**Heavy-payload quadcopter, 1200 mm**

**Who needs it and why**
- Operators who fly inspection, mapping and light delivery jobs from a car, with one or two people.
- They run and repair their own aircraft, so a knock in the field must not end the day.

**What it must do**
- Four rotors, 1200 mm between opposite motor axes.
- Carry 5 kg.
- Take-off mass without payload: 9 kg.
- Without payload: hover on 720 W and fly for 1.4 hours.
- With 5 kg: fly for at least 30 minutes.
- Full thrust at least 1.8 times the loaded weight.
- No airframe resonance at the rotors' hover speed, empty or loaded, because cameras suffer.
- Land level at 1.5 m/s with full payload and no lasting damage.

**What it must fit**
- Two of the operator's battery packs: 210 x 90 x 65 mm, 2.5 kg, 22.8 V, 25 Ah each, with XT90 plugs.
- Payloads on a 100 mm square plate with four M4 screws on a 90 mm square, up to 300 mm tall, fed with 12 V at 2 A.
- A ground station with 2.4 GHz control and 900 MHz telemetry. Both links need a clear view downward.
- A car's load space: no packed item over 900 x 900 x 600 mm.

**Field use**
- Works in rain.
- Batteries changed without tools.
- A damaged rotor, with its drive and support, swapped in 5 minutes without tools. Drives that turn opposite ways must not get mixed up.

**Making it**
- 300 aircraft a year.
- The maker is a light-metal and plastics shop. It can't lay up or cure carbon fibre.

# The design

## What each rotor has to lift

The brief allows 9 kg plus 5 kg. Without carbon fibre, I estimate 10.3 kg empty, so every load here uses 15.3 kg, or 150 N. Each rotor then carries 37.5 N in loaded hover and 25 N empty. A reserve of 1.8 asks for 68 N per rotor; I size drives and frame for 75 N.

The main cases are 75 N upward at 600 mm from the centre, rotor vibration in hover, and a level landing at 1.5 m/s: ½ x 15.3 x 1.5² = 17 J.

## The largest propellers that fit

Neighbouring motors stand 849 mm apart. A propeller of 29 in, drawn at 736 mm, leaves 112 mm between tips. One of 32 in would leave 36 mm. One of 24 in would need about a fifth more hover power, since ideal power goes as one over diameter.

The motor drives the propeller directly. Full thrust takes 2.5 N m at 3,500 rpm. Torque follows thrust, so loaded hover takes 2.5 x 37.5/75 = 1.25 N m against a rating of 1.3. That leaves 4 % on an estimated torque, so the motor's heat in loaded hover must be measured, and a larger motor chosen if it runs too hot. At 100 rpm/V, the 43.8 V of a nearly empty supply still gives 4,380 rpm without load.

## Two packs in series

In series the packs give 45.6 V and 1,140 Wh. With 56 % of battery power reaching the air, loaded hover takes about 1,610 W, or 35 A, and the peak is 100 A. In parallel these currents double where the packs' leads join, past the 120 A peak of the single XT90 inlet on the power board. A 100 A fuse sits in the link between the packs. The board below feeds four arm outlets and regulates 5 V for the avionics and 12 V at 2 A for the payload.

## A metal frame inside a plastic hull

A plastic hull could carry the arms itself. But a nylon stub 49 mm across with a 1.5 mm wall has a bending stiffness near 1.3 x 10⁸ N mm² at 2 GPa. An aluminium spar of 46 x 1.2 mm inside it has 3.0 x 10⁹. So the PA6 hull is a skin.

Each spar is welded into a bent 1.9 mm channel. A floor doubler below and a deck above tie the four channels together, so opposite arms balance each other. Where the channel's cheeks end, 200 mm out, the spar carries 75 x 0.4 = 30 N m. Over 1,840 mm³ that is 16 MPa, low even for welded 6061. Stiffness sets the sizes.

## Staying clear of the hover speed

Rotor speed goes with the root of thrust: 34 Hz in empty hover, 41 Hz loaded. An open channel twists and spreads easily. A keel plate, a ridge hoop and a bulkhead therefore close each root into a box, and four shear panels brace neighbouring channels. I estimate the lowest resonance at about 45 Hz, empty or loaded. A hard climb still passes through it, so propellers must be balanced and the flight controller's notch filter set.

## Arms that come off by hand

Assembled, the aircraft sweeps 1,936 mm, so it must come apart. Folding hinges would shorten it, but a broken arm would still need tools and wiring. Each arm therefore plugs in. A 41 mm spigot, 18 mm long, takes the bending; a hand-turned M48 x 1.5 collar holds it in; a connector inside carries power and signals. It is rated 15 A, 30 A peak, against 9 A in loaded hover and 25 A at full thrust. The key is on top for one direction of rotation and underneath for the other, so a wrong arm can't go on with its motor upright.

The arm is a 40 x 0.8 mm aluminium tube. At its root it has 75 x 258 / 947 = 20 MPa, leaving out the screw holes' notches. One turned and milled seat carries the motor; the polycarbonate pod round it is only a fairing.

## Rain, leads and aerials

The pod is open at the top for the motor, so its speed controller is potted, its motor plug is sealed and slots drain the cover. A foam bung closes the arm, and an O-ring seals the coupling. Most leads cross metal edges in grommets; the main pair passes a wide arch in one shear panel.

The satellite receiver sits under the crown of the plastic lid. Two crossed 2.4 GHz dipoles lie on the belly's nylon skin and a 900 MHz stub hangs through it. These three aerials are below the packs, and the dipoles lie level with the frame's lowest plate.

## Legs that spring

Two arches of 16 x 1.2 mm 7075-T6 tube carry the skids. A foot is 253 mm outside its clamp, so with 460 MPa and 192 mm³ a leg yields near 350 N, after an estimated 40 mm. Four legs store 4 x ½ x 350 x 0.04 = 28 J, against the 17 J needed, or about 23 J if the rotors no longer carry the weight. In 6061, at 276 MPa, they would store 10 J and stay bent. Split clamps hold the tubes, so no hole weakens them.

## A lid that one latch can close

A foam seal 5 mm wide round the bay would need some 90 N at 20 kPa, too much for one hinge and one latch. A moulded rubber lip folds with an estimated 7 N.

## Making 300 sets

The hull is rotationally moulded hollow in one piece, then trimmed and drilled. The pods are blow-moulded and the lid is thermoformed. These need only simple moulds, and ask for rounded, even-walled shapes. Sheet-metal parts are laser-cut, some of them bent; the coupling's ferrules and collar are turned; straight tubes are sawn. Motors, controllers, propellers, avionics, hinge, latch and connectors are bought.

## Assembly and repair

The four roots are welded in a jig, lowered through the bay, slid outward into the stubs and bonded. Shear panels, coupling halves and landing gear follow, then power board, flight controller and deck. Arms, packs, lid and propellers go on last.

Arms, legs and skids unbolt or unscrew. Reaching the flight controller means taking out 36 deck screws. A bent root means a new hull, since the two are bonded. In a knock the arm must therefore bend first. Welding about halves the yield of 6061 at the root, to 138 MPa, so a push of 1,840 x 138 / 400 = 635 N at the motor bends it there. An arm of 6061-T6 would stand 947 x 276 / 258 = 1,010 N. The arm's tube is therefore of annealed 5052-O, equally stiff and no heavier. It yields near 90 MPa, at 947 x 90 / 258 = 330 N, which is still over four times full thrust. Since it hardens as it bends, the knock is to be tested.

## Check against the brief

- **Motor diagonal:** met, 1200 mm.
- **Mass of 9 kg:** missed, 10.3 kg estimated. This is the price of metal and plastics. At 9 kg, hover would take 890 x (9 / 10.3)^1.5 = 727 W and the packs would last 1.4 hours. Bought carbon fibre wouldn't get there: all tubes and sheet of frame, arms and legs weigh about 1.5 kg, and carbon of the same volume, two fifths lighter, would save some 0.6 kg. Question to the buyer: do you accept 10.3 kg and what follows from it, or should frame parts be bought in carbon fibre, at a higher price and for 9.7 kg at best?
- **Hover on 720 W:** missed, about 890 W. Carbon fibre at 9.7 kg would still take 813 W, so the question to the buyer covers this need and the next.
- **1.4 hours empty:** missed, 1,140 x 0.9 / 890 = 1.15 hours, or 1.26 at 9.7 kg.
- **30 minutes with 5 kg:** 38 minutes by the same sum; to be tested.
- **Thrust:** 300 / 150 = 2.0 times the weight; to be tested.
- **Resonance:** not shown. The estimated 45 Hz is only 9 % above loaded hover; to be tested empty and loaded, and the roots stiffened if a resonance meets either hover.
- **Landing:** enough energy by calculation; to be drop-tested. On one skid I expect only 1.4 m/s, and the near clamp then takes 2.7 times the foot's force, which may bend its upper half; to be tested, and that half must be made thicker unless it is shown to hold.
- **Batteries:** both packs fit: their corners reach 139 mm from the centre in a bay of 140 mm radius and, with the 4 mm edges drawn, clear the lid by 2 mm. Straps, plugs and latch open by hand; met. The socket shelf is a weak spot: an 80 N push on a plug brings an estimated 137 MPa, against a yield of 160. It would bend at 93 N, so the plugs' force must be measured and the shelf stiffened if they need more.
- **Payload:** carrying 5 kg is to be tested in flight. The 100 mm plate fits, with four M4 inserts on a 90 mm square and 104 mm between the leg clamps; met. Its face is 352 mm above the ground, 52 mm more than the tallest payload; a hard landing uses most of that. The 12 V supply is to be tested at 2 A.
- **Packed size:** met, within 900 x 900 x 600 mm. The body is 725 x 701 x 527 mm without arms, and an arm with its propeller turned along it is 736 mm long.
- **Arm swap:** no tools, and the key keeps the two hands apart; the 5 minutes are to be tested.
- **Rain and radio links:** to be tested, the links also with the tallest payload, which hides part of the ground from the aerials; if a link drops, they must move.
- **300 a year:** the processes suit it; output is to be tested.

The open lid has no stay. Hinge and ring take only about 5 N at its edge, so nobody may lean on it. A light knock could still break it, so with the lid open the need that a knock must not end the day is missed. A cord stay must stop the lid before the hinge does. Its anchors on lid and frame, its length and a path clear of packs and gasket are to be worked out, then tested.

To the buyer: I won't release the model that follows until the lid's stay is worked out and tested and you have answered the question about mass.

design.py (build123d, millimetres) builds the pieces and their assembly, and ends with product, the parts list, where each made piece names the folder of its shop programs. Its other words: bodies: what moves as one, the first standing still; joins: how the copies of a body hold; joints: a tree, each at 0 in the pose drawn; stops: copies that meet at the end of a range; cables: drawn only; order: each copy with the way it comes from, and how far; show: about six seconds of the product at work; bends: pressed aside as the other moves; carries: the load of its use; yearly: how many are made in a year; spec: the ratings, loads, sizes and flows of such a product; drives: what moves each axis; tools: tool points with their payload; balances: it walks, flies, swims or balances. Part 1 of 3:

FILE: design.py
import functools
import math

from build123d import *


# ---------------------------------------------------------------- layout
MOTOR_R = 600
ARM_Z = 403
ARM_ANGLES = (45, 135, 225, 315)
BLADE_ANGLES = (-43, 67, 139, 89)
BOND = 0.15  # bond line
PLATE, THICK_PLATE = 2, 3
SHEET, THICK_SHEET, BEND_R = 1.21, 1.52, 1.5  # aluminium sheet and its inside bend radius
M25_FREE, M3_FREE, M4_FREE = 2.9, 3.4, 4.5

# ---------------------------------------------------------------- hull and lid; heights count from the arm axes
HULL_WALL = 1.5
HULL_R, FLOOR_R, SHOULDER_R, RIM_EDGE = 179, 118, 72, 6
FLOOR, RIM = -47, 52
BAY_R, BAY_FLAT, BAY_CORNER = 140, 126, 30  # the flat leads the gasket past the hinge
STUB_D, NECK_D, STUB_BLEND = 64, 49, 12
STUB_TAPER, STUB_END = (230, 304), 318
LID_R, LID_TOP, LID_GAP = 205, 124, 1
LID_WALL = 1
LID_FLAT = 150.5  # the lid's edge is cut back to here for the hinge
LID_RING_BEVEL = 1.5
# The gasket is a V of 40 Shore A, open toward the weather; the shut lid folds its lip from 6.6 to 4 mm with about 7 N in all, which one hinge and one latch can give
GASKET, GASKET_T, GASKET_LIP = (0.5, 5.5), 1, (6, 6.6, 1.3)  # foot, from the bay's edge, and its thickness; the lip's reach, free height and level width
GASKET_BUFFER = (5, 12, 5)  # a solid length under the latch keeps the toggle tight
HINGE_X, HINGE_W, KNUCKLE, LEAF, HINGE_PIN, LID_SWING = -158, 24, 4, 1.2, 2, 115
HINGE_PITCH, FRAME_LEAF, LID_LEAF = 16, (10.5, 15), (18, 22)  # screw line and length, from the pin
HORN, LEAF_TAPER = 6.5, 8  # reach of the lid's stop; from here, short of the screws' heads, each leaf thickens toward its knuckle
BACKING = (24, 7, 3.04)
LATCH_ANGLE, LATCH_SWING, BAIL_SWING, LATCH_SHEET = 35, 100, 170, 0.8
LATCH_SCREWS, LATCH_PIVOT, BAIL_PIVOT, BAIL_WIRE, BAIL_HALF = (-4.5, 2.5), (7, 4.2), (-4, 5.6), 1.5, 7.6
KEEPER_ANGLE, KEEPER_SCREWS, KEEPER_PITCH, KEEPER_T, SEAL_WASHER = 46, 4, 7, 1.5, (2.5, 6, 0.8)

# ---------------------------------------------------------------- frame; x runs along an arm from the hull's centre
# Keel plates, ridge hoops and shear panels close it into a box, whose lowest mode lies above the rotors' hover speed
SPAR_D, SPAR_WALL, SPAR_X, STUB_BORE = 46, 1.2, (141, 312), 46.4
WEB_SHEET, WEB_R = 1.9, 2  # thickness and inside bend radius
WEB_X, WEB_HALF, WEB_NOSE = (88, 128, 200), 22.6, 32  # start, end of the base and end of the cheeks; half the inside width; height at the start
WEB_KEEL = ((141, -37), (158, -28.5), (178, -15), (200, -10))  # the cheeks' lower edge clears the skin
WEB_FLANGE = ((98, 35), (145, 35), (172, 29.5))
WEB_SCREW_X, WEB_SCREW_Y, WEB_WINDOW = (103, 115.5, 128), 30, (114, -22, 24)
BRACE, WELD_PLAY = 2.66, 0.05  # plate of keel and hoop; play of what is welded between the cheeks or round the spar
KEEL_X, KEEL_ANGLE, KEEL_L, KEEL_BAR, KEEL_WINDOW, KEEL_FOOT = 124, 26, 56, 9, 30, 5  # its foot on the web's base, then lengths up its slope
RIDGE_X, RIDGE_ANGLE, RIDGE = 138, 23, ((0, 34), (48, 21), (69, 8))  # its feet on the web's flanges; half widths up its slope
BULKHEAD_FOOT, BULKHEAD_WINDOW, LEAD_Z = -27, (9, 20), -11
PANEL_X, PANEL_TOP, PANEL_Z, PANEL_TAB = 78.5, 33, (-40, -12), 13  # inner face; half length of the top edge; height and length of the tabs
PANEL_FLANGE = (10.5, 18)  # width and half length; it lies between the straps
PANEL_NUT, PANEL_HOLE, PANEL_ARCH = (72.5, 12), (27, -16), (28, -22.5)  # the arch clears the main plug
DOUBLER_R, DOUBLER_W, DOUBLER_CORNER, DOUBLER_BLEND = 116, 54, 15, 45
DECK_HALF, DECK_REACH, DECK_NOTCH, DECK_CORNER = 86, 132.5, (92, 38), 3  # the notches leave a strip along each row of screws
DECK_SHELVES, DECK_SHELF = ((90, 123), (270, 123)), (54, 44)  # heading and reach of the radios' shelves; half widths at root and end
SOCKET_SHELF = 132  # its reach; its sides run to the ends of the two strips beside it, so that the webs' flanges bear the push of a battery plug

# ---------------------------------------------------------------- inside the hull
PAYLOAD_PITCH, INSERT_D, INSERT_L, INSERT_FLANGE = 90, 7, 6.6, (11, 1.5)
INSERT_CAP, INSERT_THREAD, INSERT_DRILL = 3.5, 6.5, 8.3
VENT_HOLE, VENT = 16, (24, 0.3)  # the barometer's static port: the hull's 10 litres follow the outside in 0.1 s
NUT_HOLE, NUT_D, NUT_HIGH, NUT_SHANK = 4.2, 6.3, 1.5, 0.9  # self-clinching nut, M3
PAYLOAD_SOCKET, PAYLOAD_SOCKET_D = (0, -69), 12
RIB_R, RIB_W, RIB_RAIL, RIB_NOTCH = 147, 46, 6, (28, 8)
RIB_WINDOWS = (-23, 2, 27)
DECK_POST, POST_STUD, POST_THREAD = 20, 8, 6
PACK, PACK_GAP, PACK_EDGE, PACK_PLAY = (210, 90, 65), 1, 4, 0.5
PACK_PAD = 4  # firm non-slip foam under each pack keeps it off the deck's screws and edges
STOP, STOP_L, STOP_PAD, STOP_LAP = (10, 15, 1.5), 148, (14, 1), 2  # foot, height and wall of the angle; width and thickness of its pad, which laps past its edges
STRAP_X, STRAP_W, STRAP_T, STRAP_SLOT = 30, 20, 1.2, 3.5
PACK_SOCKET, XT90, XT90_PITCH, XT90_SCREWS = (124, 24), (21, 11), 11, 32  # Amass XT90
BUTTON, BUTTON_D, BUTTON_L = (0, 69), 8, 12
FUSE, FUSE_X = (18, 68, 14), 90
LEAD_HOLES, LEAD_HOLE_D, GROMMET = ((34, -112), (34, 112)), 13, (10, 16, 1.2)
RECEIVER, RECEIVER_AT = (32, 20, 9), (-8, -110)
RADIO, RADIO_AT = (50, 26, 11), (-17, 110)
DIPOLE, DIPOLE_FEED, DIPOLE_R, DIPOLE_ANGLES = (35, 9, 0.3), (4, 3, 2), 108, (270, 180)
AERIAL, AERIAL_AT, AERIAL_THREAD, COAX = (9, 33), (0, 106), (6.35, 9), 1.2  # 1/4-36 SMA bulkhead thread
GNSS, GNSS_PAD, CLIP_PAST, CLIP = (50, 14), (30, 3), 12, (10, 10, 6)
RIB_CLIP = (-18, -10.5)
BOARD, BOARD_T, BOARD_HOLE, BOARD_SPACER, TRAY_POST = 116, 2, (48, 20), 6, 13
OUTLET_R, INLET_X, AUX_Y, SENSE_X = 48.5, 36.5, -51, -54.5
XT60_PITCH, XT90_PINS, XT30_PITCH = 7.2, 10.9, 5  # Amass XT60PW, XT90PW, XT30U
AUTOPILOT, AUTOPILOT_PAD, PORT_Z = (44, 84, 12), 2, 5
PORTS = ((1, 32), (-1, 32), (-1, -32), (1, -32), (1, 12), (1, -12), (-1, 16), (-1, 0), (-1, -16))
GH_PLUG, PLUG_GRIP = (6, 8.8, 4.2), 0.02  # JST GH, six ways
TAPE = 1
MAIN_LEAD, ARM_LEAD, PHASE_LEAD, SIGNAL_LEAD, LEAD_BEND = 5.5, 3.5, 2.5, 2, 3.08  # 10, 14 and 16 AWG; bend radius in diameters
CLIP_DROP = 3.5

# ---------------------------------------------------------------- arm coupling; lengths count outward from the stub's end
FERRULE_SLEEVE, FERRULE_SHOULDER, FERRULE_BORE, FERRULE_RIB = 22, 1.5, 40, (35, 1.5)
THREAD_D, THREAD_PITCH, THREAD_FROM, THREAD_ROOT = 48, 1.5, 9, 45.5  # M48 x 1.5
SPIGOT_D, SPIGOT_L, SPIGOT_PLAY, SPIGOT_ROOM, SPIGOT_BORE, ARM_BORE = 41, 18, 0.04, 1, 37, 34
ARM_RELIEF = (35.5, 34)  # the bore is this wide up to here, short of the screws
FLANGE_D, FLANGE_T = 45.5, 2.5
O_RING, O_GROOVE = (41, 1.5), (1, 2, 43.4)  # start, width and diameter, in the stub's bore behind the key slot
LOCK_RING, LOCK_GROOVE = (45, 1.8), (3.5, 2.3)  # start and width; its friction keeps the collar from shaking loose
KEY_D, KEY_L, KEY_AT, KEY_TOP, KEY_SLOT = 3, 8, 11.5, 22.7, (3.05, 9)  # the key enters before the contacts do
KEY_ANGLES = (0, 180, 0, 180)  # on top for a clockwise rotor and underneath for an anticlockwise one, so that the two hands don't interchange
COLLAR_D, COLLAR_FROM, COLLAR_TO, COLLAR_RECESS, COLLAR_LIP, COLLAR_TURNS = 52, 2, 23.5, 48.5, 41.2, 7
FLUTES, FLUTE_D, FLUTE_DEPTH, FLUTE_FROM = 20, 6.35, 0.5, 8
ARM_FROM, STUB_SCREW, ARM_SCREW, SCREW_ANGLES = 24, -12.5, 39, (45, 135, 225, 315)
LEAD_IN = 0.5
CARRIER_PLAY, SOCKET_FLOAT, SOCKET_SEAT, CLOCK_PIN = 0.1, 0.3, 38, (2, 6)  # the socket's carrier floats in its seat and round its pin
SNAP_RING, SNAP_GROOVE = (35.6, 0.8, 6), (0.9, 39.5)  # bore, thickness and gap; width and diameter
HYBRID, CONTACTS = (15, 5.2, 1.3), (0.2, -4.8, 5.3)  # Amass XT30(2+2): plus, minus, signals
SOCKET_Z, PLUG_Z, HYBRID_STEP = (-7, -3, 0.5, 5.5), (14.5, 10.5, 0.8, 5.8), (0.5, 0.7)  # tail, shoulder, face and nose of each half; steps to tail and nose

# ---------------------------------------------------------------- arm and pod, from the motor axis
ARM_D, ARM_WALL, ARM_END = 40, 0.8, -55
POD_WALL, POD_NECK_D, POD_BORE = 0.9, 42, 40.35
CUFF_D, CUFF = 45, (-92, -81, -68)
POD_R, POD_BARREL, POD_TOP, POD_BOTTOM, POD_EDGE, POD_BLEND = 54.5, 112, 30, -33, 7, 3
POD_HATCH_R, COVER_R, COVER_SHEET = 37.5, 41, 0.61
# The seat is a closed funnel from the tube to the motor's axis; no part of it is wider than the tube, so the pod slides over it
SEAT_D, SEAT_SLEEVE, SEAT_SHOULDER, SEAT_SLEEVE_BORE, SEAT_PIN = 39.5, 16, 2, 36, (2, 4)
SEAT_CONE, SEAT_NECK, SEAT_BORE, SEAT_ROUND = (-51, -23), 18.2, 15.5, 8  # start of the inner cone and end of both; the neck passes between the motor's screws
SEAT_Z, SEAT_PLATE, SEAT_MOUTH, SEAT_DRAIN = 8, (17.5, 2.5), 8, (3.175, 0.6)  # underside, half length and thickness of the plate; end of the neck; groove under the motor
POD_POST, COUNTERSINK = 12.5, 6.8
PHASE_Y, BUNG_X, BUNG, LEAD_BUSH = 44, -86, (8, 39, 10), (8, 16, 7, 2)  # the bush: bore, diameter, length and how far it stands out
ESC, ESC_PORT_Z = (56, 34, 14), (7, 3, 7)  # heights of the power leads, the signal leads and the motor port
MOTOR_PLUG, PLUG_IN, PLUG_OUT = (13.2, 5.3), 4, 7

# ---------------------------------------------------------------- motor and propeller
MOTOR_D, MOTOR_H, MOTOR_PCD, MOTOR_FOOT = 87, 29, 36, (44, 7)
SLOTS, POLES, STATOR_R, STATOR_Z, TOOTH_W = 36, 42, (28, 31, 39.3, 40.5), (9, 17), 2.6
FLUX_RING, FLUX_RING_Z, BELL_LIP = 1.2, (7.5, 19), 1  # wall and ends of the steel ring behind the magnets; the bell's lip in it
BEARING, BEARING_Z = (12, 21, 5), (3, 16)  # 6801
PROP_R, PROP_HUB, PROP_PILOT, PROP_PCD, PROP_COVER = 368, (34, 9), 10, 20, (30, 1.9)
# every 30 mm out to the tip: leading edge (y, z), trailing edge (y, z), thickness
BLADE = ((13, 0, -13, 0, 7), (16, 5.5, -18, -5, 8), (22, 12.5, -29, -9, 7.5), (25, 13, -38, -9.5, 7), (25, 11, -42, -8.5, 6.5), (24.5, 9.5, -41, -7, 6), (23.5, 8, -38, -6, 5.5),
         (22, 6.5, -34, -5, 5), (20.5, 5, -30, -4.5, 4.5), (19, 3.5, -26.5, -4, 3.5), (17, 2.5, -23, -3.5, 3), (14.5, 1, -18.5, -3, 2.5), (12, 0, -14, -3, 1.5))
BLADE_STEP, BLADE_CAMBER = 30, 0.035
TIP_RAKE = 14

# ---------------------------------------------------------------- landing gear
LEG_D, LEG_WALL = 16, 1.2
LEG_X, LEG_TOP, SADDLE_Y, LEG_BOLT_PITCH, LEG_BOLT_L = 66, 96, 77, 22, 30
# radius, angle, straight after it, and turn about the tube before it
LEG_BENDS = ((100, 32, 46, 0), (200, 24, 32, 0), (260, 22, None, -27))
SADDLE, SADDLE_GAP = (28, 10, 10), 0.6  # two halves squeeze the undrilled tube
LEG_SPACER = (3.2, 6, 4.5)  # it takes the bolt's force through the skin to the frame
SKID_D, SKID_WALL, SKID_L = 10, 0.7, 725
SLEEVE_D, SLEEVE_BORE, SLEEVE_L, SLEEVE_X = 32, 9.5, 215, 216.5
TEE_BARREL, TEE_X, TEE_SOCKET, TEE_TOP, TEE_BALL, TEE_SEAT = 15, (-16, 14), 20, 30, 5, 9
LEG_PLAY, SKID_PLAY = 0.2, 0.07  # in the T-fitting, until its screws close the slit on both tubes
TEE_EAR, TEE_EAR_R, TEE_SCREW_Z, TEE_SLIT = 9, 2.7, 8.3, 1

# ---------------------------------------------------------------- sizes that follow
SHOULDER_X = HULL_R - SHOULDER_R
LID_CENTRE = LID_TOP - LID_R
HINGE_Z = RIM + KNUCKLE / 2
LID_RING_Z = RIM + KNUCKLE
DOUBLER_Z = FLOOR + HULL_WALL
DOUBLER_TOP = DOUBLER_Z + THICK_SHEET
BOARD_Z = DOUBLER_TOP + BOARD_SPACER
BOARD_TOP = BOARD_Z + BOARD_T
TRAY_Z = BOARD_TOP + TRAY_POST
AUTOPILOT_Z = TRAY_Z + PLATE + AUTOPILOT_PAD
DECK_Z = TRAY_Z + PLATE + DECK_POST
DECK_TOP = DECK_Z + SHEET
FUSE_Z = DECK_Z - TAPE - FUSE[2]
PACK_Z = DECK_TOP + PACK_PAD
PACK_Y = (PACK[1] + PACK_GAP) / 2
STRAP_Y = PACK[1] + PACK_GAP / 2
STOP_X = PACK[0] / 2 + PACK_PLAY + STOP_PAD[1]
GNSS_Z = LID_CENTRE + math.sqrt((LID_R - LID_WALL) ** 2 - (GNSS_PAD[0] / 2) ** 2) - GNSS_PAD[1] - GNSS[1]
SADDLE_H = SADDLE[2] + SADDLE_GAP / 2
LEG_Z = DOUBLER_Z - LEG_SPACER[2] - SADDLE_H
SKID_Z = SLEEVE_D / 2
MOTOR_Z = SEAT_Z + SEAT_PLATE[1]
WEB_BEND = WEB_R + WEB_SHEET
WEB_FLOOR = DOUBLER_TOP + WEB_SHEET
WEB_SIDE = [(WEB_X[0], DOUBLER_TOP + WEB_NOSE), (WEB_FLANGE[0][0], DECK_Z - WEB_BEND - WEB_SHEET)], [*WEB_KEEL[::-1], (WEB_X[1], WEB_FLOOR + WEB_BEND)]
PANEL_Y = PANEL_X - (WEB_HALF + WEB_SHEET + BOND) * math.sqrt(2)
PANEL_BEND = BEND_R + SHEET
STUB_SLEEVE_D = SPAR_D - 2 * (SPAR_WALL + BOND)
ARM_SLEEVE_D = ARM_D - 2 * (ARM_WALL + BOND)
FERRULE_STEP = SPAR_X[1] - STUB_END
CARRIER_Z = SOCKET_Z[1] - THICK_PLATE
SNAP_Z = SOCKET_Z[1] + CARRIER_PLAY
CLOCK_Z = CARRIER_Z + THICK_PLATE / 2
ARM_ROOT = STUB_END + ARM_FROM + BOND - MOTOR_R
TEE_SCREWS = (TEE_X[0] + TEE_EAR_R, TEE_X[1] - TEE_EAR_R)
BASE = (Align.CENTER, Align.CENTER, Align.MIN)
HANG = (Align.CENTER, Align.CENTER, Align.MAX)


def corners(x, y):
    return [(x, y), (-x, y), (-x, -y), (x, -y)]


def on_circle(d):
    return corners(*[d / 2 * math.cos(math.radians(45))] * 2)


def spun(points, angle):
    c, s = math.cos(math.radians(angle)), math.sin(math.radians(angle))
    return [(x * c - y * s, x * s + y * c) for x, y in points]


def on_arc(centre, radius, angle):
    """A seat on an arc of the XZ plane, at an angle from +X: its x runs up the slope and its z points outward."""
    out = Vector(math.cos(math.radians(angle)), 0, math.sin(math.radians(angle)))
    return Location(Plane(Vector(centre[0], 0, centre[1]) + out * radius, (-out.Z, 0, out.X), out))


def on_shoulder(along=0, lift=0):
    return on_arc((SHOULDER_X, 0), SHOULDER_R + lift, LATCH_ANGLE + math.degrees(along / SHOULDER_R))


def on_lid(past=0, lift=0):
    return on_arc((0, LID_CENTRE), LID_R + lift, 90 - KEEPER_ANGLE + past)


def radial(along, radius, angle):
    """A seat on a round face about Z, whose z points outward."""
    return Rot(0, 0, angle) * Pos(radius, 0, along) * Rot(0, 90, 0)


COUPLING = Location(Plane((STUB_END, 0, 0), (0, 0, 1), (1, 0, 0)))
KEEL = Pos(KEEL_X, 0, WEB_FLOOR) * Rot(0, -KEEL_ANGLE, 0)
RIDGE_HOOP = Pos(RIDGE_X, 0, DECK_Z) * Rot(0, -RIDGE_ANGLE, 0)
SEAT_PINS = [Pos(ARM_END - SEAT_SLEEVE / 2, s * ARM_D / 2, 0) * Rot(-90 * s, 0, 0) for s in (1, -1)]
POD_POSTS = [(0, s * POD_POST) for s in (1, -1)]
STUB_SEATS = [COUPLING * radial(STUB_SCREW, NECK_D / 2, a) for a in SCREW_ANGLES]
ARM_SEATS = [Pos(-MOTOR_R, 0, 0) * COUPLING * radial(ARM_SCREW, ARM_D / 2, a) for a in SCREW_ANGLES]
KEEPER_SEATS = [on_lid(KEEPER_SCREWS) * Pos(0, s * KEEPER_PITCH / 2, 0) for s in (1, -1)]
FRAME_LEAF_SCREWS = [(HINGE_X + FRAME_LEAF[0], s * HINGE_PITCH / 2) for s in (1, -1)]
LID_LEAF_SCREWS = [(HINGE_X + LID_LEAF[0], s * HINGE_PITCH / 2) for s in (1, -1)]
SADDLES = corners(LEG_X, SADDLE_Y)
LEG_BOLTS = [(x + s * LEG_BOLT_PITCH / 2, y) for x, y in SADDLES for s in (1, -1)]
WEB_BOLTS = [*spun(LEG_BOLTS[:2], -ARM_ANGLES[0]), *spun(LEG_BOLTS[2:3], -ARM_ANGLES[1])]
WEB_SCREWS = [(x, s * WEB_SCREW_Y) for s in (1, -1) for x in WEB_SCREW_X]
FRAME_SCREWS = [p for a in ARM_ANGLES for p in spun(WEB_SCREWS, a)]
STOP_SCREWS = [p for p in FRAME_SCREWS if abs(p[0]) > STOP_X]
PANEL_NUTS = [(PANEL_NUT[0], s * PANEL_NUT[1]) for s in (1, -1)]
DECK_SCREWS = [*(p for p in FRAME_SCREWS if p not in STOP_SCREWS), *corners(*BOARD_HOLE), *(p for k in range(4) for p in spun(PANEL_NUTS, 90 * k))]
PAYLOAD_POINTS = corners(PAYLOAD_PITCH / 2, PAYLOAD_PITCH / 2)
FLOOR_HOLES = [*((p, M3_FREE) for p in corners(*BOARD_HOLE)), *((p, INSERT_D + 0.2) for p in PAYLOAD_POINTS), ((0, 0), VENT_HOLE)]
BELLY_HOLES = [(PAYLOAD_SOCKET, PAYLOAD_SOCKET_D + 0.2), (BUTTON, BUTTON_D + 0.2), (AERIAL_AT, 6.5)]
HULL_HOLES = [*FLOOR_HOLES, *BELLY_HOLES, *((p, LEG_SPACER[1] + 0.1) for p in LEG_BOLTS)]
SOCKET_SCREWS = [(PACK_SOCKET[0], s * PACK_SOCKET[1] + t * XT90_SCREWS / 2) for s in (1, -1) for t in (1, -1)]
BAIL_TIP = (on_shoulder().inverse() * on_lid(0, KEEPER_T + BAIL_WIRE / 2)).position


# ================================================================ hull and lid
@functools.cache
def hull_body(wall=0, past=0):
    """The hull as one solid, set in by a wall, with stubs that run on past their ends."""
    top, shoulder = RIM - wall, SHOULDER_R - wall
    rim = (SHOULDER_X + math.sqrt(shoulder**2 - top**2), top)
    with BuildPart() as body:
        with BuildSketch(Plane.XZ.rotated((0, 0, 90))) as half:
            with BuildLine():
                Polyline(rim, (0, top), (0, FLOOR + wall), (FLOOR_R, FLOOR + wall))
                EllipticalCenterArc((FLOOR_R, 0), HULL_R - FLOOR_R - wall, -FLOOR - wall, start_angle=270, arc_size=90)
                TangentArc((HULL_R - wall, 0), rim, tangent=(0, 1))
            make_face()
            fillet(half.vertices().sort_by_distance(rim)[0], RIM_EDGE - wall)
        revolve()
        root, neck = (STUB_TAPER[0], STUB_D / 2 - wall), (STUB_TAPER[1], NECK_D / 2 - wall)
        for angle in ARM_ANGLES:
            out = Vector(1, 0, 0).rotate(Axis.Z, angle)
            with BuildSketch(Plane((0, 0, 0), out, (0, 0, 1))):
                with BuildLine():
                    Polyline(root, (FLOOR_R, root[1]), (FLOOR_R, 0), (STUB_END + past, 0), (STUB_END + past, neck[1]), neck)
                    Spline(root, neck, tangents=((1, 0), (1, 0)))
                make_face()
            revolve(axis=Axis((0, 0, 0), out))
        roots = body.edges().filter_by(GeomType.BSPLINE).filter_by(lambda e: (e @ 0.5).length < HULL_R + 5 and abs((e @ 0.5).X) > STUB_D)
        fillet(roots, STUB_BLEND + wall)
    return body.part


def bay(grow=0):
    """The outline of the bay's opening, set out by a distance"""
    with BuildSketch() as outline:
        Circle(BAY_R + grow)
        with Locations((-BAY_FLAT - grow, 0)):
            Rectangle(3 * BAY_R, 3 * BAY_R, align=(Align.MIN, Align.CENTER), mode=Mode.INTERSECT)
        fillet(outline.vertices().filter_by(lambda v: v.X < 0), BAY_CORNER + grow)
    return outline.sketch


def make_hull():
    with BuildPart() as hull:
        add(hull_body())
        add(hull_body(HULL_WALL, 1), mode=Mode.SUBTRACT)
        extrude(Pos(0, 0, RIM) * bay(), amount=2 * HULL_WALL, both=True, mode=Mode.SUBTRACT)
        with Locations(*[Rot(0, 0, a) * COUPLING for a in ARM_ANGLES]):
            Cylinder(STUB_BORE / 2, 4 * FERRULE_SLEEVE, mode=Mode.SUBTRACT)
        for point, d in HULL_HOLES:
            with Locations((*point, FLOOR)):
                Cylinder(d / 2, 4 * HULL_WALL, mode=Mode.SUBTRACT)
        with Locations(*hull_screw_seats()):
            Cylinder(M25_FREE / 2, 4 * HULL_WALL, mode=Mode.SUBTRACT)
    return hull.part


def hull_screw_seats():
    return [*(Rot(0, 0, a) * seat for a in ARM_ANGLES for seat in STUB_SEATS), *(Pos(*p, RIM) for p in FRAME_LEAF_SCREWS), *map(on_shoulder, LATCH_SCREWS)]


def make_lid():
    """A spherical cap; its origin is the hull's."""
    edge = RIM + LID_GAP
    with BuildPart() as lid:
        with BuildSketch(Plane.XZ.rotated((0, 0, 90))) as half:
            with Locations((0, LID_CENTRE)):
                Circle(LID_R)
                Circle(LID_R - LID_WALL, mode=Mode.SUBTRACT)
            with Locations((0, edge)):
                Rectangle(LID_R, LID_R, align=Align.MIN, mode=Mode.INTERSECT)
            fillet(half.vertices().sort_by(Axis.X)[-1], 0.3)
        revolve()
        split(bisect_by=Plane.YZ.offset(-LID_FLAT))
        with Locations(*KEEPER_SEATS):
            Cylinder(M25_FREE / 2, 6 * LID_WALL, mode=Mode.SUBTRACT)
    return lid.part


LID_RING_OUT = round(math.sqrt((LID_R - LID_WALL - BOND) ** 2 - (LID_RING_Z + PLATE - LID_CENTRE) ** 2) + LID_RING_BEVEL - 0.1, 1)


def make_lid_ring():
    """It presses the gasket"""
    opening = bay(1)
    with BuildPart() as ring:
        with BuildSketch():
            Circle(LID_RING_OUT)
            add(opening, mode=Mode.SUBTRACT)
            with Locations(*LID_LEAF_SCREWS):
                Circle(M25_FREE / 2, mode=Mode.SUBTRACT)
        extrude(amount=PLATE)
        chamfer(ring.faces().sort_by(Axis.Z)[-1].outer_wire().edges(), LID_RING_BEVEL)
    return ring.part


def gasket_cone(inset=0):
    """What the lip's lower face encloses, set in by a level distance."""
    reach, height, width = GASKET_LIP
    root, tip = bay(GASKET[0] + width - inset), bay(reach - inset)
    with BuildPart() as cone:
        loft([Pos(0, 0, GASKET_T) * root, Pos(0, 0, height) * tip], ruled=True)
    return cone.part


def make_gasket():
    (inner, outer), lip, hollow = map(bay, GASKET), gasket_cone(), gasket_cone(GASKET_LIP[2])
    with BuildPart() as gasket:
        add(lip)
        add(hollow, mode=Mode.SUBTRACT)
        extrude(outer, amount=GASKET_T)
        extrude(inner, amount=GASKET_T, mode=Mode.SUBTRACT)
        with Locations((BAY_R + GASKET[0] + 0.5, 0, 0)):
            Box(*GASKET_BUFFER, align=(Align.MIN, Align.CENTER, Align.MIN))
    return gasket.part


def make_backing_plate():
    with BuildPart() as plate:
        with BuildSketch():
            RectangleRounded(BACKING[1], BACKING[0], 2)
            with GridLocations(0, HINGE_PITCH, 1, 2):
                Circle(2.5 / 2, mode=Mode.SUBTRACT)
        extrude(amount=BACKING[2])
    return plate.part


def make_frame_leaf():
    """The hinge's fixed leaf, about its pin: two solid-backed knuckles with the horns that stop the lid."""
    r = KNUCKLE / 2
    horn = spun([(r, 0), (r, r), (HORN, r), (HORN, r + LEAF), (r / 2, KNUCKLE)], LID_SWING)
    with BuildPart() as leaf:
        with BuildSketch(Plane.XZ):
            Circle(r)
            Polygon((-r, -r), (FRAME_LEAF[1], -r), (FRAME_LEAF[1], LEAF - r), (LEAF_TAPER, LEAF - r), (0, 0), *horn, align=None)
            Circle(HINGE_PIN / 2 - 0.02, mode=Mode.SUBTRACT)
        extrude(amount=HINGE_W / 2, both=True)
        with Locations((r + 0.3, 0, 0)):
            Box(12, HINGE_W / 3 + 0.2, 12, align=(Align.MAX, Align.CENTER, Align.CENTER), mode=Mode.SUBTRACT)
        with Locations(*[(x - HINGE_X, y, -r) for x, y in FRAME_LEAF_SCREWS]):
            Cylinder(M25_FREE / 2, LEAF, align=BASE, mode=Mode.SUBTRACT)
    return leaf.part


def make_lid_leaf():
    r = KNUCKLE / 2
    with BuildPart() as leaf:
        with BuildSketch(Plane.XZ):
            Circle(r)
            Polygon((0, 0), (LEAF_TAPER, r - LEAF), (LID_LEAF[1], r - LEAF), (LID_LEAF[1], r), (0, r), align=None)
            Circle(HINGE_PIN / 2 + 0.03, mode=Mode.SUBTRACT)
        extrude(amount=HINGE_W / 2, both=True)
        with Locations(*[(r + 0.5, s * HINGE_W / 3, 0) for s in (1, -1)]):
            Box(2 * KNUCKLE, HINGE_W / 3, 2 * KNUCKLE, align=(Align.MAX, Align.CENTER, Align.CENTER), mode=Mode.SUBTRACT)
        with Locations(*[(x - HINGE_X, y, r) for x, y in LID_LEAF_SCREWS]):
            Cylinder(M25_FREE / 2, LEAF, align=HANG, mode=Mode.SUBTRACT)
    return leaf.part


def make_latch_base():
    """A strip bent to the hull's shoulder, with two ears and the lever's pin; x runs toward the lid."""
    with BuildPart() as base:
        with BuildSketch(Plane.XZ):
            with Locations((0, -SHOULDER_R)):
                Circle(SHOULDER_R + LATCH_SHEET)
                Circle(SHOULDER_R, mode=Mode.SUBTRACT)
            with Locations((0.5, 0)):
                Rectangle(20, 6, mode=Mode.INTERSECT)
        extrude(amount=4.5, both=True)
        for side in (1, -1):
            with BuildSketch(Plane.XZ.offset(side * 4.1)):
                with Locations((LATCH_PIVOT[0], LATCH_PIVOT[1] / 2)):
                    SlotCenterToCenter(LATCH_PIVOT[1], 3.6, rotation=90)
                Rectangle(30, 12, align=(Align.CENTER, Align.MIN), mode=Mode.INTERSECT)
            extrude(amount=LATCH_SHEET / 2, both=True)
        with Locations((LATCH_PIVOT[0], 0, LATCH_PIVOT[1])):
            Cylinder(1, 11, rotation=(90, 0, 0))
        with Locations(*[on_shoulder().inverse() * on_shoulder(u) for u in LATCH_SCREWS]):
            Cylinder(M25_FREE / 2, 3, mode=Mode.SUBTRACT)
    return base.part


def make_latch_lever():
    """Two cheeks, a finger plate with a foot that rests on the base, and a nose that ends the swing."""
    (u, n), top = LATCH_PIVOT, LATCH_PIVOT[1] + 2.9
    with BuildPart() as lever:
        with BuildSketch(Plane.XZ):
            Polygon((-15, top), (-15, top - 2), (-9, 1.2), (u, 1.3), (u, top), align=None)
            with Locations(LATCH_PIVOT):
                Circle(top - n)
                Circle(1.05, mode=Mode.SUBTRACT)
            with Locations(BAIL_PIVOT):
                Circle(BAIL_WIRE / 2 + 0.1, mode=Mode.SUBTRACT)
        extrude(amount=5.5, both=True)
        Box(60, 9.4, 30, mode=Mode.SUBTRACT)
        with BuildSketch(Plane.XZ):
            Polygon((-15, top), (-15, top - LATCH_SHEET), (-9, top - LATCH_SHEET), (-9, 0.34), (-8.2, 0.34), (-8.2, top), align=None)
            with Locations((u - 1, top)):
                Rectangle(4.45, LATCH_SHEET, align=(Align.MIN, Align.MAX))
        extrude(amount=5, both=True)
    return lever.part


def make_latch_bail():
    """A wire loop from the lever's cheeks to the keeper, about its own pivot."""
    reach = math.dist(BAIL_PIVOT, (BAIL_TIP.X, BAIL_TIP.Z))
    with BuildPart() as bail:
        with BuildLine() as path:
            FilletPolyline((0, 4.7), (0, BAIL_HALF), (reach, BAIL_HALF), (reach, -BAIL_HALF), (0, -BAIL_HALF), (0, -4.7), radius=1.2)
        with BuildSketch(Plane((0, 4.7, 0), z_dir=(0, 1, 0))):
            Circle(BAIL_WIRE / 2)
        sweep(path=path.wire())
    return bail.part


def make_latch_keeper():
    """A plate on the lid with a hook, whose throat takes the bail at the origin"""
    wire = BAIL_WIRE / 2
    with BuildPart() as keeper:
        with BuildSketch(Plane.XZ):
            with Locations((0, -LID_R)):
                Circle(LID_R + KEEPER_T)
                Circle(LID_R, mode=Mode.SUBTRACT)
            with Locations((-wire - KEEPER_T, 0)):
                Rectangle(20, 6, align=(Align.MIN, Align.CENTER), mode=Mode.INTERSECT)
        extrude(amount=6, both=True)
        with BuildSketch(Plane.XZ):
            with Locations((-wire, KEEPER_T)):
                Polygon((-KEEPER_T, -0.5), (0, -0.5), (0, 1.6), (1.2, 2.3), (0.7, 3.3), (-KEEPER_T, 2.1), align=None)
        extrude(amount=4, both=True)
        with Locations(*[on_lid().inverse() * seat for seat in KEEPER_SEATS]):
            Cylinder(M25_FREE / 2, 4 * KEEPER_T, mode=Mode.SUBTRACT)
    return keeper.part


# ================================================================ frames inside the hull
def make_doubler():
    """A cross that ties the four webs' bases together and carries the payload."""
    with BuildPart() as doubler:
        with BuildSketch() as outline:
            for angle in ARM_ANGLES[:2]:
                RectangleRounded(2 * DOUBLER_R, DOUBLER_W, DOUBLER_CORNER, rotation=angle)
            fillet(outline.vertices().filter_by(lambda v: math.hypot(v.X, v.Y) < DOUBLER_W), DOUBLER_BLEND)
            for point, d in [*FLOOR_HOLES, *((p, M3_FREE) for p in LEG_BOLTS)]:
                with Locations(point):
                    Circle(d / 2, mode=Mode.SUBTRACT)
        extrude(amount=THICK_SHEET)
    return doubler.part


def make_payload_insert():
    """Its hole is blind, so that no screw reaches the power board and no water the hull."""
    with BuildPart() as insert:
        with Locations((0, 0, -INSERT_L)):
            Cylinder(INSERT_D / 2, INSERT_L + INSERT_CAP, align=BASE)
        Cylinder(INSERT_FLANGE[0] / 2, INSERT_FLANGE[1], align=BASE)
        chamfer(insert.edges().sort_by(Axis.Z)[0], 0.3)
        with Locations((0, 0, -INSERT_L)):
            Cylinder(4 / 2, INSERT_THREAD, align=BASE, mode=Mode.SUBTRACT)
            Cylinder(3.3 / 2, INSERT_DRILL, align=BASE, mode=Mode.SUBTRACT)
    return insert.part


def bilge(radius):
    """Height of the bond line on the hull's lower wall."""
    inset = HULL_WALL + BOND
    return (FLOOR + inset) * math.sqrt(1 - ((radius - FLOOR_R) / (HULL_R - FLOOR_R - inset)) ** 2)


def make_rib():
    """A ladder that props the rim, notched for the hinge's backing plate; it slides up the sloping lower wall until it fits, whatever the moulding's thickness."""
    top, half = RIM - HULL_WALL - BOND, RIB_W / 2
    side = bilge(math.hypot(RIB_R + PLATE, half))
    with BuildPart() as rib:
        with BuildSketch() as outline:
            with BuildLine():
                Polyline((-half, side), (-half, top), (half, top), (half, side))
                ThreePointArc((half, side), (0, bilge(RIB_R + PLATE)), (-half, side))
            make_face()
            with Locations((0, top)):
                RectangleRounded(RIB_NOTCH[0], 2 * RIB_NOTCH[1], 2, mode=Mode.SUBTRACT)
            with Locations(*[(0, z) for z in RIB_WINDOWS]):
                RectangleRounded(RIB_W - 2 * RIB_RAIL, 19, 3, mode=Mode.SUBTRACT)
        extrude(amount=PLATE)
    return rib.part


def make_web():
    """A bent channel: its base lies on the doubler, its flanges carry the deck, and its cheeks run on beside the spar."""
    (start, base_end, end), (nose, keel) = WEB_X, WEB_SIDE
    (flange_start, wide), outside, under = WEB_FLANGE[0], WEB_HALF + WEB_SHEET, DECK_Z - WEB_SHEET
    with BuildPart() as web:
        with BuildSketch(Plane.YZ.offset(start)) as hat:
            Polygon((0, DOUBLER_TOP), (outside, DOUBLER_TOP), (outside, under), (wide, under), (wide, DECK_Z), (WEB_HALF, DECK_Z), (WEB_HALF, WEB_FLOOR), (0, WEB_FLOOR), align=None)
            for corner, radius in (((outside, DOUBLER_TOP), WEB_BEND), ((WEB_HALF, DECK_Z), WEB_BEND), ((WEB_HALF, WEB_FLOOR), WEB_R), ((outside, under), WEB_R)):
                fillet(hat.vertices().sort_by_distance(corner)[0], radius)
            mirror(about=Plane.YZ)
        extrude(amount=end - start)
        with BuildSketch(Plane.XZ):
            Polygon((start, FLOOR), *nose, (flange_start, 0), (end, 0), *keel, (base_end, FLOOR), align=None)
            with Locations(WEB_WINDOW[:2]):
                Circle(WEB_WINDOW[2] / 2, mode=Mode.SUBTRACT)
        extrude(amount=2 * wide, both=True, mode=Mode.INTERSECT)
        with BuildSketch():
            Polygon((start, 0), (end, 0), (end, WEB_FLANGE[-1][1]), *WEB_FLANGE[:0:-1], (start, wide), align=None)
            mirror(about=Plane.XZ)
            with Locations(*WEB_BOLTS, *WEB_SCREWS):
                Circle(NUT_HOLE / 2, mode=Mode.SUBTRACT)
        extrude(amount=FLOOR, mode=Mode.INTERSECT)
    return web.part


def spar_section(seat, angle):
    """The ellipse in which a sloping face cuts the spar, in the coordinates of that face."""
    radius, slope = SPAR_D / 2 + WELD_PLAY, math.sin(math.radians(angle))
    with BuildSketch() as section:
        with Locations((-seat.position.Z / slope, 0)):
            Ellipse(radius / slope, radius)
    return section.sketch


def make_keel_plate():
    """The bottom flange of the root: from the web's base up between its cheeks to a cradle under the spar."""
    half, cradle = WEB_HALF - WELD_PLAY, spar_section(KEEL * Pos(0, 0, BRACE), KEEL_ANGLE)
    with BuildPart() as keel:
        with BuildSketch():
            Polygon((0, 0), (KEEL_L, 0), (KEEL_L, half), (KEEL_FOOT, half), (0, half - WEB_R), align=None)
            mirror(about=Plane.XZ)
            RectangleRounded(2 * KEEL_WINDOW, 2 * (half - KEEL_BAR), KEEL_BAR, mode=Mode.SUBTRACT)
            add(cradle, mode=Mode.SUBTRACT)
        extrude(amount=BRACE)
    return keel.part


def make_ridge_hoop():
    """The top flange of the root: from the web's two flanges up over the spar."""
    eye = spar_section(RIDGE_HOOP, RIDGE_ANGLE)
    with BuildPart() as hoop:
        with BuildSketch() as outline:
            Polygon(*((x, -y) for x, y in RIDGE), *RIDGE[::-1], align=None)
            fillet(outline.vertices().filter_by(lambda v: v.X > 0), BRACE)
            add(eye, mode=Mode.SUBTRACT)
            Rectangle(2 * eye.center().X, SPAR_D + 2 * WELD_PLAY, mode=Mode.SUBTRACT)
        extrude(amount=BRACE)
    return hoop.part


def panel_face(half):
    """A shear panel from the front, out to a half width, below its flange's bend."""
    (bottom, shoulder), (width, crown), top = PANEL_Z, PANEL_ARCH, DECK_Z - PANEL_BEND
    with BuildSketch() as face:
        Polygon((0, bottom), (half, bottom), (half, shoulder), (PANEL_Y - PANEL_BEND, shoulder), (PANEL_TOP, top - SHEET), (0, top - SHEET), align=None)
        with Locations((0, top)):
            Rectangle(PANEL_FLANGE[1], SHEET, align=(Align.MIN, Align.MAX))
        with Locations(PANEL_HOLE):
            Circle(LEAD_HOLE_D / 2, mode=Mode.SUBTRACT)
        mirror(about=Plane.YZ)
        with Locations((0, bottom)):
            RectangleRounded(width, 2 * (crown - bottom), 4, mode=Mode.SUBTRACT)
    return face.sketch


def make_shear_panel():
    """Wedged and bonded between two neighbouring webs and screwed to the deck, it keeps the frame from twisting."""
    corner, along, across = Vector(PANEL_X, PANEL_Y), Vector(1, 1).normalized(), Vector(1, -1).normalized()
    inside, tip = corner + Vector(SHEET, -SHEET * math.tan(math.pi / 8)), corner + along * PANEL_TAB
    (width, half), outer, low = PANEL_FLANGE, PANEL_X + SHEET, DECK_Z - PANEL_BEND
    face = Plane.YZ * panel_face(PANEL_Y + PANEL_TAB)
    with BuildPart() as panel:
        with BuildSketch() as plan:
            Polygon((PANEL_X, 0), (outer, 0), inside, tip + across * SHEET, tip, corner, align=None)
            for point, radius in ((corner, PANEL_BEND), (inside, BEND_R)):
                fillet(plan.vertices().sort_by_distance(point)[0], radius)
            mirror(about=Plane.XZ)
        extrude(amount=FLOOR)
        extrude(face, amount=2 * PANEL_X, mode=Mode.INTERSECT)
        with BuildSketch(Plane.XZ):
            with Locations((outer - PANEL_BEND, low)):
                Circle(PANEL_BEND)
                Circle(BEND_R, mode=Mode.SUBTRACT)
                Rectangle(PANEL_BEND, PANEL_BEND, align=Align.MIN, mode=Mode.INTERSECT)
            with Locations((PANEL_X - width, DECK_Z)):
                Rectangle(width - BEND_R, SHEET, align=(Align.MIN, Align.MAX))
        extrude(amount=half, both=True)
        with Locations(*[(x, y, DECK_Z) for x, y in PANEL_NUTS]):
            Cylinder(NUT_HOLE / 2, 4 * SHEET, mode=Mode.SUBTRACT)
    return panel.part


def make_spar():
    with BuildPart() as spar:
        with Locations((sum(SPAR_X) / 2, 0, 0)):
            add(tube(SPAR_D, SPAR_D - 2 * SPAR_WALL, SPAR_X[1] - SPAR_X[0]))
        with Locations(*STUB_SEATS):
            Cylinder(M25_FREE / 2, 8, mode=Mode.SUBTRACT)
    return spar.part


def make_bulkhead():
    """Welded across the spar's mouth and between the web's cheeks, it keeps both in shape; the arm's leads pass its grommet."""
    with BuildPart() as bulkhead:
        with BuildSketch() as outline:
            Circle(SPAR_D / 2)
            with Locations((0, BULKHEAD_FOOT)):
                Rectangle(2 * (WEB_HALF - WELD_PLAY), -BULKHEAD_FOOT, align=(Align.CENTER, Align.MIN))
            fillet(outline.vertices().group_by(Axis.Y)[0], 2)
            for z, d in (BULKHEAD_WINDOW, (LEAD_Z, LEAD_HOLE_D)):
                with Locations((0, z)):
                    Circle(d / 2, mode=Mode.SUBTRACT)
        extrude(amount=SHEET)
    return bulkhead.part


def make_deck():
    """Screwed to the flanges of webs and shear panels, it is the frame's upper chord; four posts steady its middle."""
    (root, end), (notch, width) = DECK_SHELF, DECK_NOTCH
    with BuildPart() as deck:
        with BuildSketch() as outline:
            Rectangle(2 * DECK_HALF, 2 * DECK_HALF)
            for angle in ARM_ANGLES[:2]:
                Rectangle(2 * DECK_REACH, 2 * WEB_FLANGE[0][1], rotation=angle)
            for angle, reach in DECK_SHELVES:
                Polygon(*spun([(DECK_HALF, -root), (reach, -end), (reach, end), (DECK_HALF, root)], angle), align=None)
            (x, y), = spun([(DECK_REACH, -WEB_FLANGE[0][1])], ARM_ANGLES[0])
            Polygon((DECK_HALF, -root), (x, -y), (SOCKET_SHELF, -end), (SOCKET_SHELF, end), (x, y), (DECK_HALF, root), align=None)
            with PolarLocations(DECK_REACH, 4, ARM_ANGLES[0]):
                Rectangle(2 * (DECK_REACH - notch), width, mode=Mode.SUBTRACT)
            fillet(outline.vertices(), DECK_CORNER)
            with Locations(*corners(STRAP_X, STRAP_Y + STRAP_SLOT / 2)):
                SlotCenterToCenter(STRAP_W + 1, STRAP_SLOT, mode=Mode.SUBTRACT)
            with Locations(*[(PACK_SOCKET[0], s * PACK_SOCKET[1]) for s in (1, -1)]):
                RectangleRounded(XT90[1] + 0.6, XT90[0] + 0.6, 2, mode=Mode.SUBTRACT)
            for points, d in ((DECK_SCREWS + STOP_SCREWS, M3_FREE), (SOCKET_SCREWS, M25_FREE), (LEAD_HOLES, LEAD_HOLE_D)):
                with Locations(*points):
                    Circle(d / 2, mode=Mode.SUBTRACT)
        extrude(amount=SHEET)
    return deck.part


STOP_HOLES = [(x - STOP_X, y) for x, y in STOP_SCREWS if x > 0]


def make_pack_stop():
    """An angle across the ends of both packs, under two of the frame's screws; its origin is its heel."""
    foot, height, wall = STOP
    with BuildPart() as stop:
        with BuildSketch(Plane.XZ):
            Rectangle(foot, wall, align=Align.MIN)
            Rectangle(wall, height, align=Align.MIN)
        extrude(amount=STOP_L / 2, both=True)
        with Locations(*STOP_HOLES):
            Cylinder(M3_FREE / 2, 4 * wall, mode=Mode.SUBTRACT)
    return stop.part


def make_tray():
    with BuildPart() as tray:
        with BuildSketch() as outline:
            Rectangle(AUTOPILOT[0], AUTOPILOT[1])
            with GridLocations(0, 2 * BOARD_HOLE[1], 1, 2):
                SlotCenterToCenter(2 * BOARD_HOLE[0], 10)
            fillet(outline.vertices().filter_by(lambda v: abs(v.X) < AUTOPILOT[0]), 4)
            with Locations(*corners(*BOARD_HOLE)):
                Circle(M3_FREE / 2, mode=Mode.SUBTRACT)
        extrude(amount=PLATE)
    return tray.part


def pad(length, width, thickness):
    with BuildPart() as piece:
        with BuildSketch():
            RectangleRounded(length, width, 2)
        extrude(amount=thickness)
    return piece.part


def make_pack_pad():
    return pad(PACK[0] - 1, PACK[1] - 2, PACK_PAD)

def make_stop_pad():
    return pad(STOP_PAD[0], STOP_L + 2 * STOP_LAP, STOP_PAD[1])


def make_autopilot_pad():
    return pad(AUTOPILOT[0] - 4, AUTOPILOT[1] - 8, AUTOPILOT_PAD)


def make_radio_pad():
    return pad(RECEIVER[0] - 2, RECEIVER[1] - 2, TAPE)


def make_fuse_pad():
    return pad(FUSE[0] - 2, FUSE[1] - 4, TAPE)


def make_gnss_pad():
    with BuildPart() as piece:
        Cylinder(GNSS_PAD[0] / 2, GNSS_PAD[1], align=BASE)
    return piece.part


# ================================================================ arm coupling
def groove(land, root, start, width):
    return [(land, start + width), (root, start + width), (root, start), (land, start)]


def stub_ferrule_profile(grooves=True):
    """Outside and bore as (diameter, z), each from the threaded end."""
    c, relief, (rib, rib_w) = LEAD_IN, 1.5 * THREAD_PITCH, FERRULE_RIB
    outer = [*groove(THREAD_D, THREAD_ROOT, THREAD_FROM - relief, relief), *groove(THREAD_D, THREAD_ROOT, *LOCK_GROOVE)] * grooves
    seal, snap = groove(SPIGOT_D, O_GROOVE[2], *O_GROOVE[:2]) * grooves, groove(SOCKET_SEAT, SNAP_GROOVE[1], SNAP_Z, SNAP_GROOVE[0]) * grooves
    outside = [(THREAD_D - 2, SPIGOT_L), (THREAD_D, SPIGOT_L - 1), *outer, (THREAD_D, FERRULE_SHOULDER), (NECK_D, FERRULE_SHOULDER), (NECK_D, 0), (SPAR_D, 0), (SPAR_D, FERRULE_STEP),
               (STUB_SLEEVE_D, FERRULE_STEP), (STUB_SLEEVE_D, c - FERRULE_SLEEVE), (STUB_SLEEVE_D - 2 * c, -FERRULE_SLEEVE)]
    bore = [(SPIGOT_D + 2 * c, SPIGOT_L), (SPIGOT_D, SPIGOT_L - 2 * c), *seal, (SPIGOT_D, -SPIGOT_ROOM), (SOCKET_SEAT, -SPIGOT_ROOM), *snap, (SOCKET_SEAT, CARRIER_Z), (rib, CARRIER_Z),
            (rib, CARRIER_Z - rib_w), (FERRULE_BORE, CARRIER_Z - rib_w), (FERRULE_BORE, -FERRULE_SLEEVE)]
    return outside, bore


def arm_ferrule_profile():
    """Outside and bore as (diameter, z), each from the spigot's end, whose taper leads it into the seal."""
    c, spigot, neck, end, shoulder = LEAD_IN, SPIGOT_D - SPIGOT_PLAY, SPIGOT_L + FLANGE_T, ARM_FROM + FERRULE_SLEEVE, PLUG_Z[1] + THICK_PLATE
    outside = [(spigot - 2 * c, 0), (spigot, 2 * c), (spigot, SPIGOT_L), (FLANGE_D, SPIGOT_L), (FLANGE_D, neck), (ARM_D, neck), (ARM_D, ARM_FROM), (ARM_SLEEVE_D, ARM_FROM),
               (ARM_SLEEVE_D, end - c), (ARM_SLEEVE_D - 2 * c, end)]
    bore = [(SPIGOT_BORE + 2 * c, 0), (SPIGOT_BORE, c), (SPIGOT_BORE, shoulder), (ARM_RELIEF[0], shoulder), ARM_RELIEF, (ARM_BORE, ARM_RELIEF[1] + 2 * c), (ARM_BORE, end)]
    return outside, bore


def collar_profile():
    """Outside and bore as (diameter, z), each from the open end."""
    c, lip = 1, SPIGOT_L + FLANGE_T
    relief = lip - 2 * THREAD_PITCH
    outside = [(COLLAR_D - c, COLLAR_FROM), (COLLAR_D, COLLAR_FROM + c / 2), (COLLAR_D, COLLAR_TO - c), (COLLAR_D - 2 * c, COLLAR_TO)]
    bore = [(COLLAR_RECESS + c, COLLAR_FROM), (COLLAR_RECESS, COLLAR_FROM + c), (COLLAR_RECESS, THREAD_FROM - 0.25), (THREAD_D, THREAD_FROM), (THREAD_D, relief),
            (COLLAR_RECESS, relief), (COLLAR_RECESS, lip), (COLLAR_LIP, lip), (COLLAR_LIP, COLLAR_TO)]
    return outside, bore


def turned(outside, bore):
    with BuildPart() as ring:
        with BuildSketch(Plane.XZ.rotated((0, 0, 90))):
            with BuildLine():
                Polyline(*[(d / 2, z) for d, z in outside + bore[::-1]], close=True)
            make_face()
        revolve()
    return ring.part


def make_stub_ferrule():
    with BuildPart() as ferrule:
        add(turned(*stub_ferrule_profile()))
        with Locations((SPIGOT_D / 2, 0, SPIGOT_L)):
            Box(10, KEY_SLOT[0], KEY_SLOT[1], align=HANG, mode=Mode.SUBTRACT)
        with Locations(radial(CLOCK_Z, SPAR_D / 2, 0)):
            Cylinder(CLOCK_PIN[0] / 2, 2 * CLOCK_PIN[1], mode=Mode.SUBTRACT)
        with Locations(*[radial(STUB_SCREW, STUB_SLEEVE_D / 2, a) for a in SCREW_ANGLES]):
            Cylinder(2.5 / 2, 8, mode=Mode.SUBTRACT)
    return ferrule.part


def make_arm_ferrule():
    with BuildPart() as ferrule:
        add(turned(*arm_ferrule_profile()))
        with Locations(radial(KEY_AT, SPIGOT_D / 2, 0)):
            Cylinder(KEY_D / 2, 8, mode=Mode.SUBTRACT)
        with Locations(*[radial(ARM_SCREW, ARM_SLEEVE_D / 2, a) for a in SCREW_ANGLES]):
            Cylinder(2.5 / 2, 8, mode=Mode.SUBTRACT)
    return ferrule.part


FLUTE_R = (COLLAR_D + FLUTE_D) / 2 - FLUTE_DEPTH


def make_collar():
    with BuildPart() as collar:
        add(turned(*collar_profile()))
        with BuildSketch(Plane.XY.offset(FLUTE_FROM)):
            with PolarLocations(FLUTE_R, FLUTES):
                Circle(FLUTE_D / 2)
        extrude(amount=COLLAR_TO, mode=Mode.SUBTRACT)
    return collar.part


def carrier(d, pin, pin_end, play):
    """A disc with a window for the tail of one half of the connector, and a notch for the pin that clocks it to the key"""
    width, height, corner = (size - 2 * HYBRID_STEP[0] + CARRIER_PLAY for size in (*HYBRID[:2], HYBRID[2] + 2 * HYBRID_STEP[0]))
    with BuildPart() as disc:
        with BuildSketch():
            Circle(d / 2 - play)
            RectangleRounded(width, height, corner, mode=Mode.SUBTRACT)
            SlotCenterPoint((d / 2, 0), (pin_end - play, 0), pin + 2 * play, mode=Mode.SUBTRACT)
        extrude(amount=THICK_PLATE)
    return disc.part


def make_socket_carrier():
    return carrier(SOCKET_SEAT, CLOCK_PIN[0], SPAR_D / 2 - CLOCK_PIN[1], SOCKET_FLOAT)


def make_plug_carrier():
    return carrier(SPIGOT_BORE, KEY_D, KEY_TOP - KEY_L, CARRIER_PLAY / 2)


def make_snap_ring():
    bore, thickness, gap = SNAP_RING
    with BuildPart() as snap:
        add(ring(bore, SNAP_GROOVE[1], thickness))
        Box(SOCKET_SEAT, gap, 4 * thickness, align=(Align.MAX, Align.CENTER, Align.CENTER), mode=Mode.SUBTRACT)
    return snap.part


def hybrid(start, end, inset=0):
    with BuildPart() as block:
        with BuildSketch(Plane.XY.offset(start)):
            RectangleRounded(HYBRID[0] - 2 * inset, HYBRID[1] - 2 * inset, HYBRID[2])
        extrude(amount=end - start)
    return block.part


def make_coupling_socket():
    tail, shoulder, face, nose = SOCKET_Z
    with BuildPart() as socket:
        add(hybrid(tail, shoulder, HYBRID_STEP[0]))
        add(hybrid(shoulder, face))
        add(hybrid(face, nose, HYBRID_STEP[1]))
        chamfer(socket.edges().group_by(Axis.Z)[-1], LEAD_IN)
    return socket.part


def make_coupling_plug():
    tail, shoulder, face, nose = PLUG_Z
    with BuildPart() as plug:
        add(hybrid(shoulder, tail, HYBRID_STEP[0]))
        add(hybrid(face, shoulder))
        add(hybrid(face, nose, HYBRID_STEP[1] - CARRIER_PLAY / 2), mode=Mode.SUBTRACT)
        chamfer(plug.faces().sort_by(Axis.Z)[0].inner_wires()[0].edges(), LEAD_IN / 2)
    return plug.part


# ================================================================ arm and pod
@functools.cache
def pod_body(wall=0, past=0, dome=0):
    """Neck, cuff and barrel as one solid, set in by a wall; past lengthens the neck and dome raises the top."""
    top, bottom, barrel = POD_TOP + dome, POD_BOTTOM + wall, POD_BARREL - wall
    high, low = ((POD_R - POD_BARREL + math.sqrt(barrel**2 - z**2), z) for z in (top, bottom))
    neck, cuff = (CUFF[1], POD_NECK_D / 2 - wall), (CUFF[2], CUFF_D / 2 - wall)
    with BuildPart() as body:
        with BuildSketch(Plane.XZ) as half:
            with BuildLine():
                Polyline(high, (0, top), (0, bottom), low)
                ThreePointArc(low, (POD_R - wall, 0), high)
            make_face()
            fillet(half.vertices().sort_by_distance(low)[0], POD_EDGE - wall)
        revolve()
        with BuildSketch(Plane.XY):
            with BuildLine():
                Polyline(neck, (CUFF[0] - past, neck[1]), (CUFF[0] - past, 0), (-POD_R / 2, 0), (-POD_R / 2, cuff[1]), cuff)
                Spline(neck, cuff, tangents=((1, 0), (1, 0)))
            make_face()
        revolve(axis=Axis.X)
        fillet(body.edges().filter_by(GeomType.BSPLINE).filter_by(lambda e: (e @ 0.5).X > -POD_R - 1), POD_BLEND + wall)
    return body.part


def make_pod():
    with BuildPart() as pod:
        add(pod_body())
        add(pod_body(POD_WALL, 1, 1), mode=Mode.SUBTRACT)
        with Locations((0, 0, POD_BOTTOM)):
            Cylinder(POD_HATCH_R, 4 * POD_WALL, mode=Mode.SUBTRACT)
        with BuildSketch(Plane.YZ):
            Circle(POD_BORE / 2)
        extrude(amount=CUFF[0], mode=Mode.SUBTRACT)
    return pod.part


def make_arm():
    with BuildPart() as arm:
        with Locations(((ARM_ROOT + ARM_END) / 2, 0, 0)):
            add(tube(ARM_D, ARM_D - 2 * ARM_WALL, ARM_END - ARM_ROOT))
        for seats, d in ((ARM_SEATS, M25_FREE), (SEAT_PINS, SEAT_PIN[0] + 0.1)):
            with Locations(*seats):
                Cylinder(d / 2, 4 * ARM_WALL, mode=Mode.SUBTRACT)
    return arm.part


def make_bung():
    """Closed-cell foam, with silicone round the leads: it keeps the pod's rain out of the tube and off the coupling"""
    return ring(*BUNG)


def seat_profile():
    """Outside and bore as (diameter, x), each from the sleeve's end."""
    c, start, head, (cone, neck) = LEAD_IN, ARM_END - SEAT_SLEEVE, SEAT_PLATE[0], SEAT_CONE
    outside = [(ARM_SLEEVE_D - c, start), (ARM_SLEEVE_D, start + c), (ARM_SLEEVE_D, ARM_END), (SEAT_D, ARM_END), (SEAT_D, ARM_END + SEAT_SHOULDER), (SEAT_NECK, neck), (SEAT_NECK, -head),
               (SEAT_D, -head), (SEAT_D, head)]
    bore = [(SEAT_SLEEVE_BORE + c, start), (SEAT_SLEEVE_BORE, start + c), (SEAT_SLEEVE_BORE, cone), (SEAT_BORE, neck - 1), (SEAT_BORE, head)]
    return outside, bore


def make_motor_seat():
    """Turned and milled in one piece, and bonded and pinned in the tube's end; the leads run through it"""
    blank, (head, _), (width, depth) = turned(*seat_profile()), SEAT_PLATE, SEAT_DRAIN
    with BuildPart() as seat:
        add(blank, rotation=(0, 90, 0))
        with BuildSketch(Plane.YZ.offset(-head)):
            Rectangle(ARM_D, ARM_D)
            with Locations((0, SEAT_Z)):
                Rectangle(ARM_D, MOTOR_Z - SEAT_Z, align=(Align.CENTER, Align.MIN), mode=Mode.SUBTRACT)
            RectangleRounded(SEAT_NECK, SEAT_NECK, SEAT_ROUND, mode=Mode.SUBTRACT)
            Rectangle(SEAT_NECK, SEAT_Z, align=(Align.CENTER, Align.MIN), mode=Mode.SUBTRACT)
        extrude(amount=2 * head, mode=Mode.SUBTRACT)
        with Locations((SEAT_MOUTH, 0, SEAT_Z)):
            Box(head, ARM_D, ARM_D, align=(Align.MIN, Align.CENTER, Align.MAX), mode=Mode.SUBTRACT)
        with Locations((0, 0, MOTOR_Z)):
            Box(2 * head, width, depth, align=HANG, mode=Mode.SUBTRACT)
            with Locations(*on_circle(MOTOR_PCD)):
                Hole(M4_FREE / 2, SEAT_PLATE[1])
            with Locations(*POD_POSTS):
                CounterSinkHole(M3_FREE / 2, COUNTERSINK / 2, SEAT_PLATE[1], 90)
        with Locations(*SEAT_PINS):
            Hole(SEAT_PIN[0] / 2, SEAT_PIN[1])
    return seat.part


def make_lead_bush():
    """It stands out of the seat's mouth, so that the leads bend over rubber"""
    return ring(*LEAD_BUSH[:3])


ESC_SCREWS = spun(POD_POSTS, 90)
ESC_MOTOR = Pos(ESC[0] / 2, 0, ESC_PORT_Z[2])
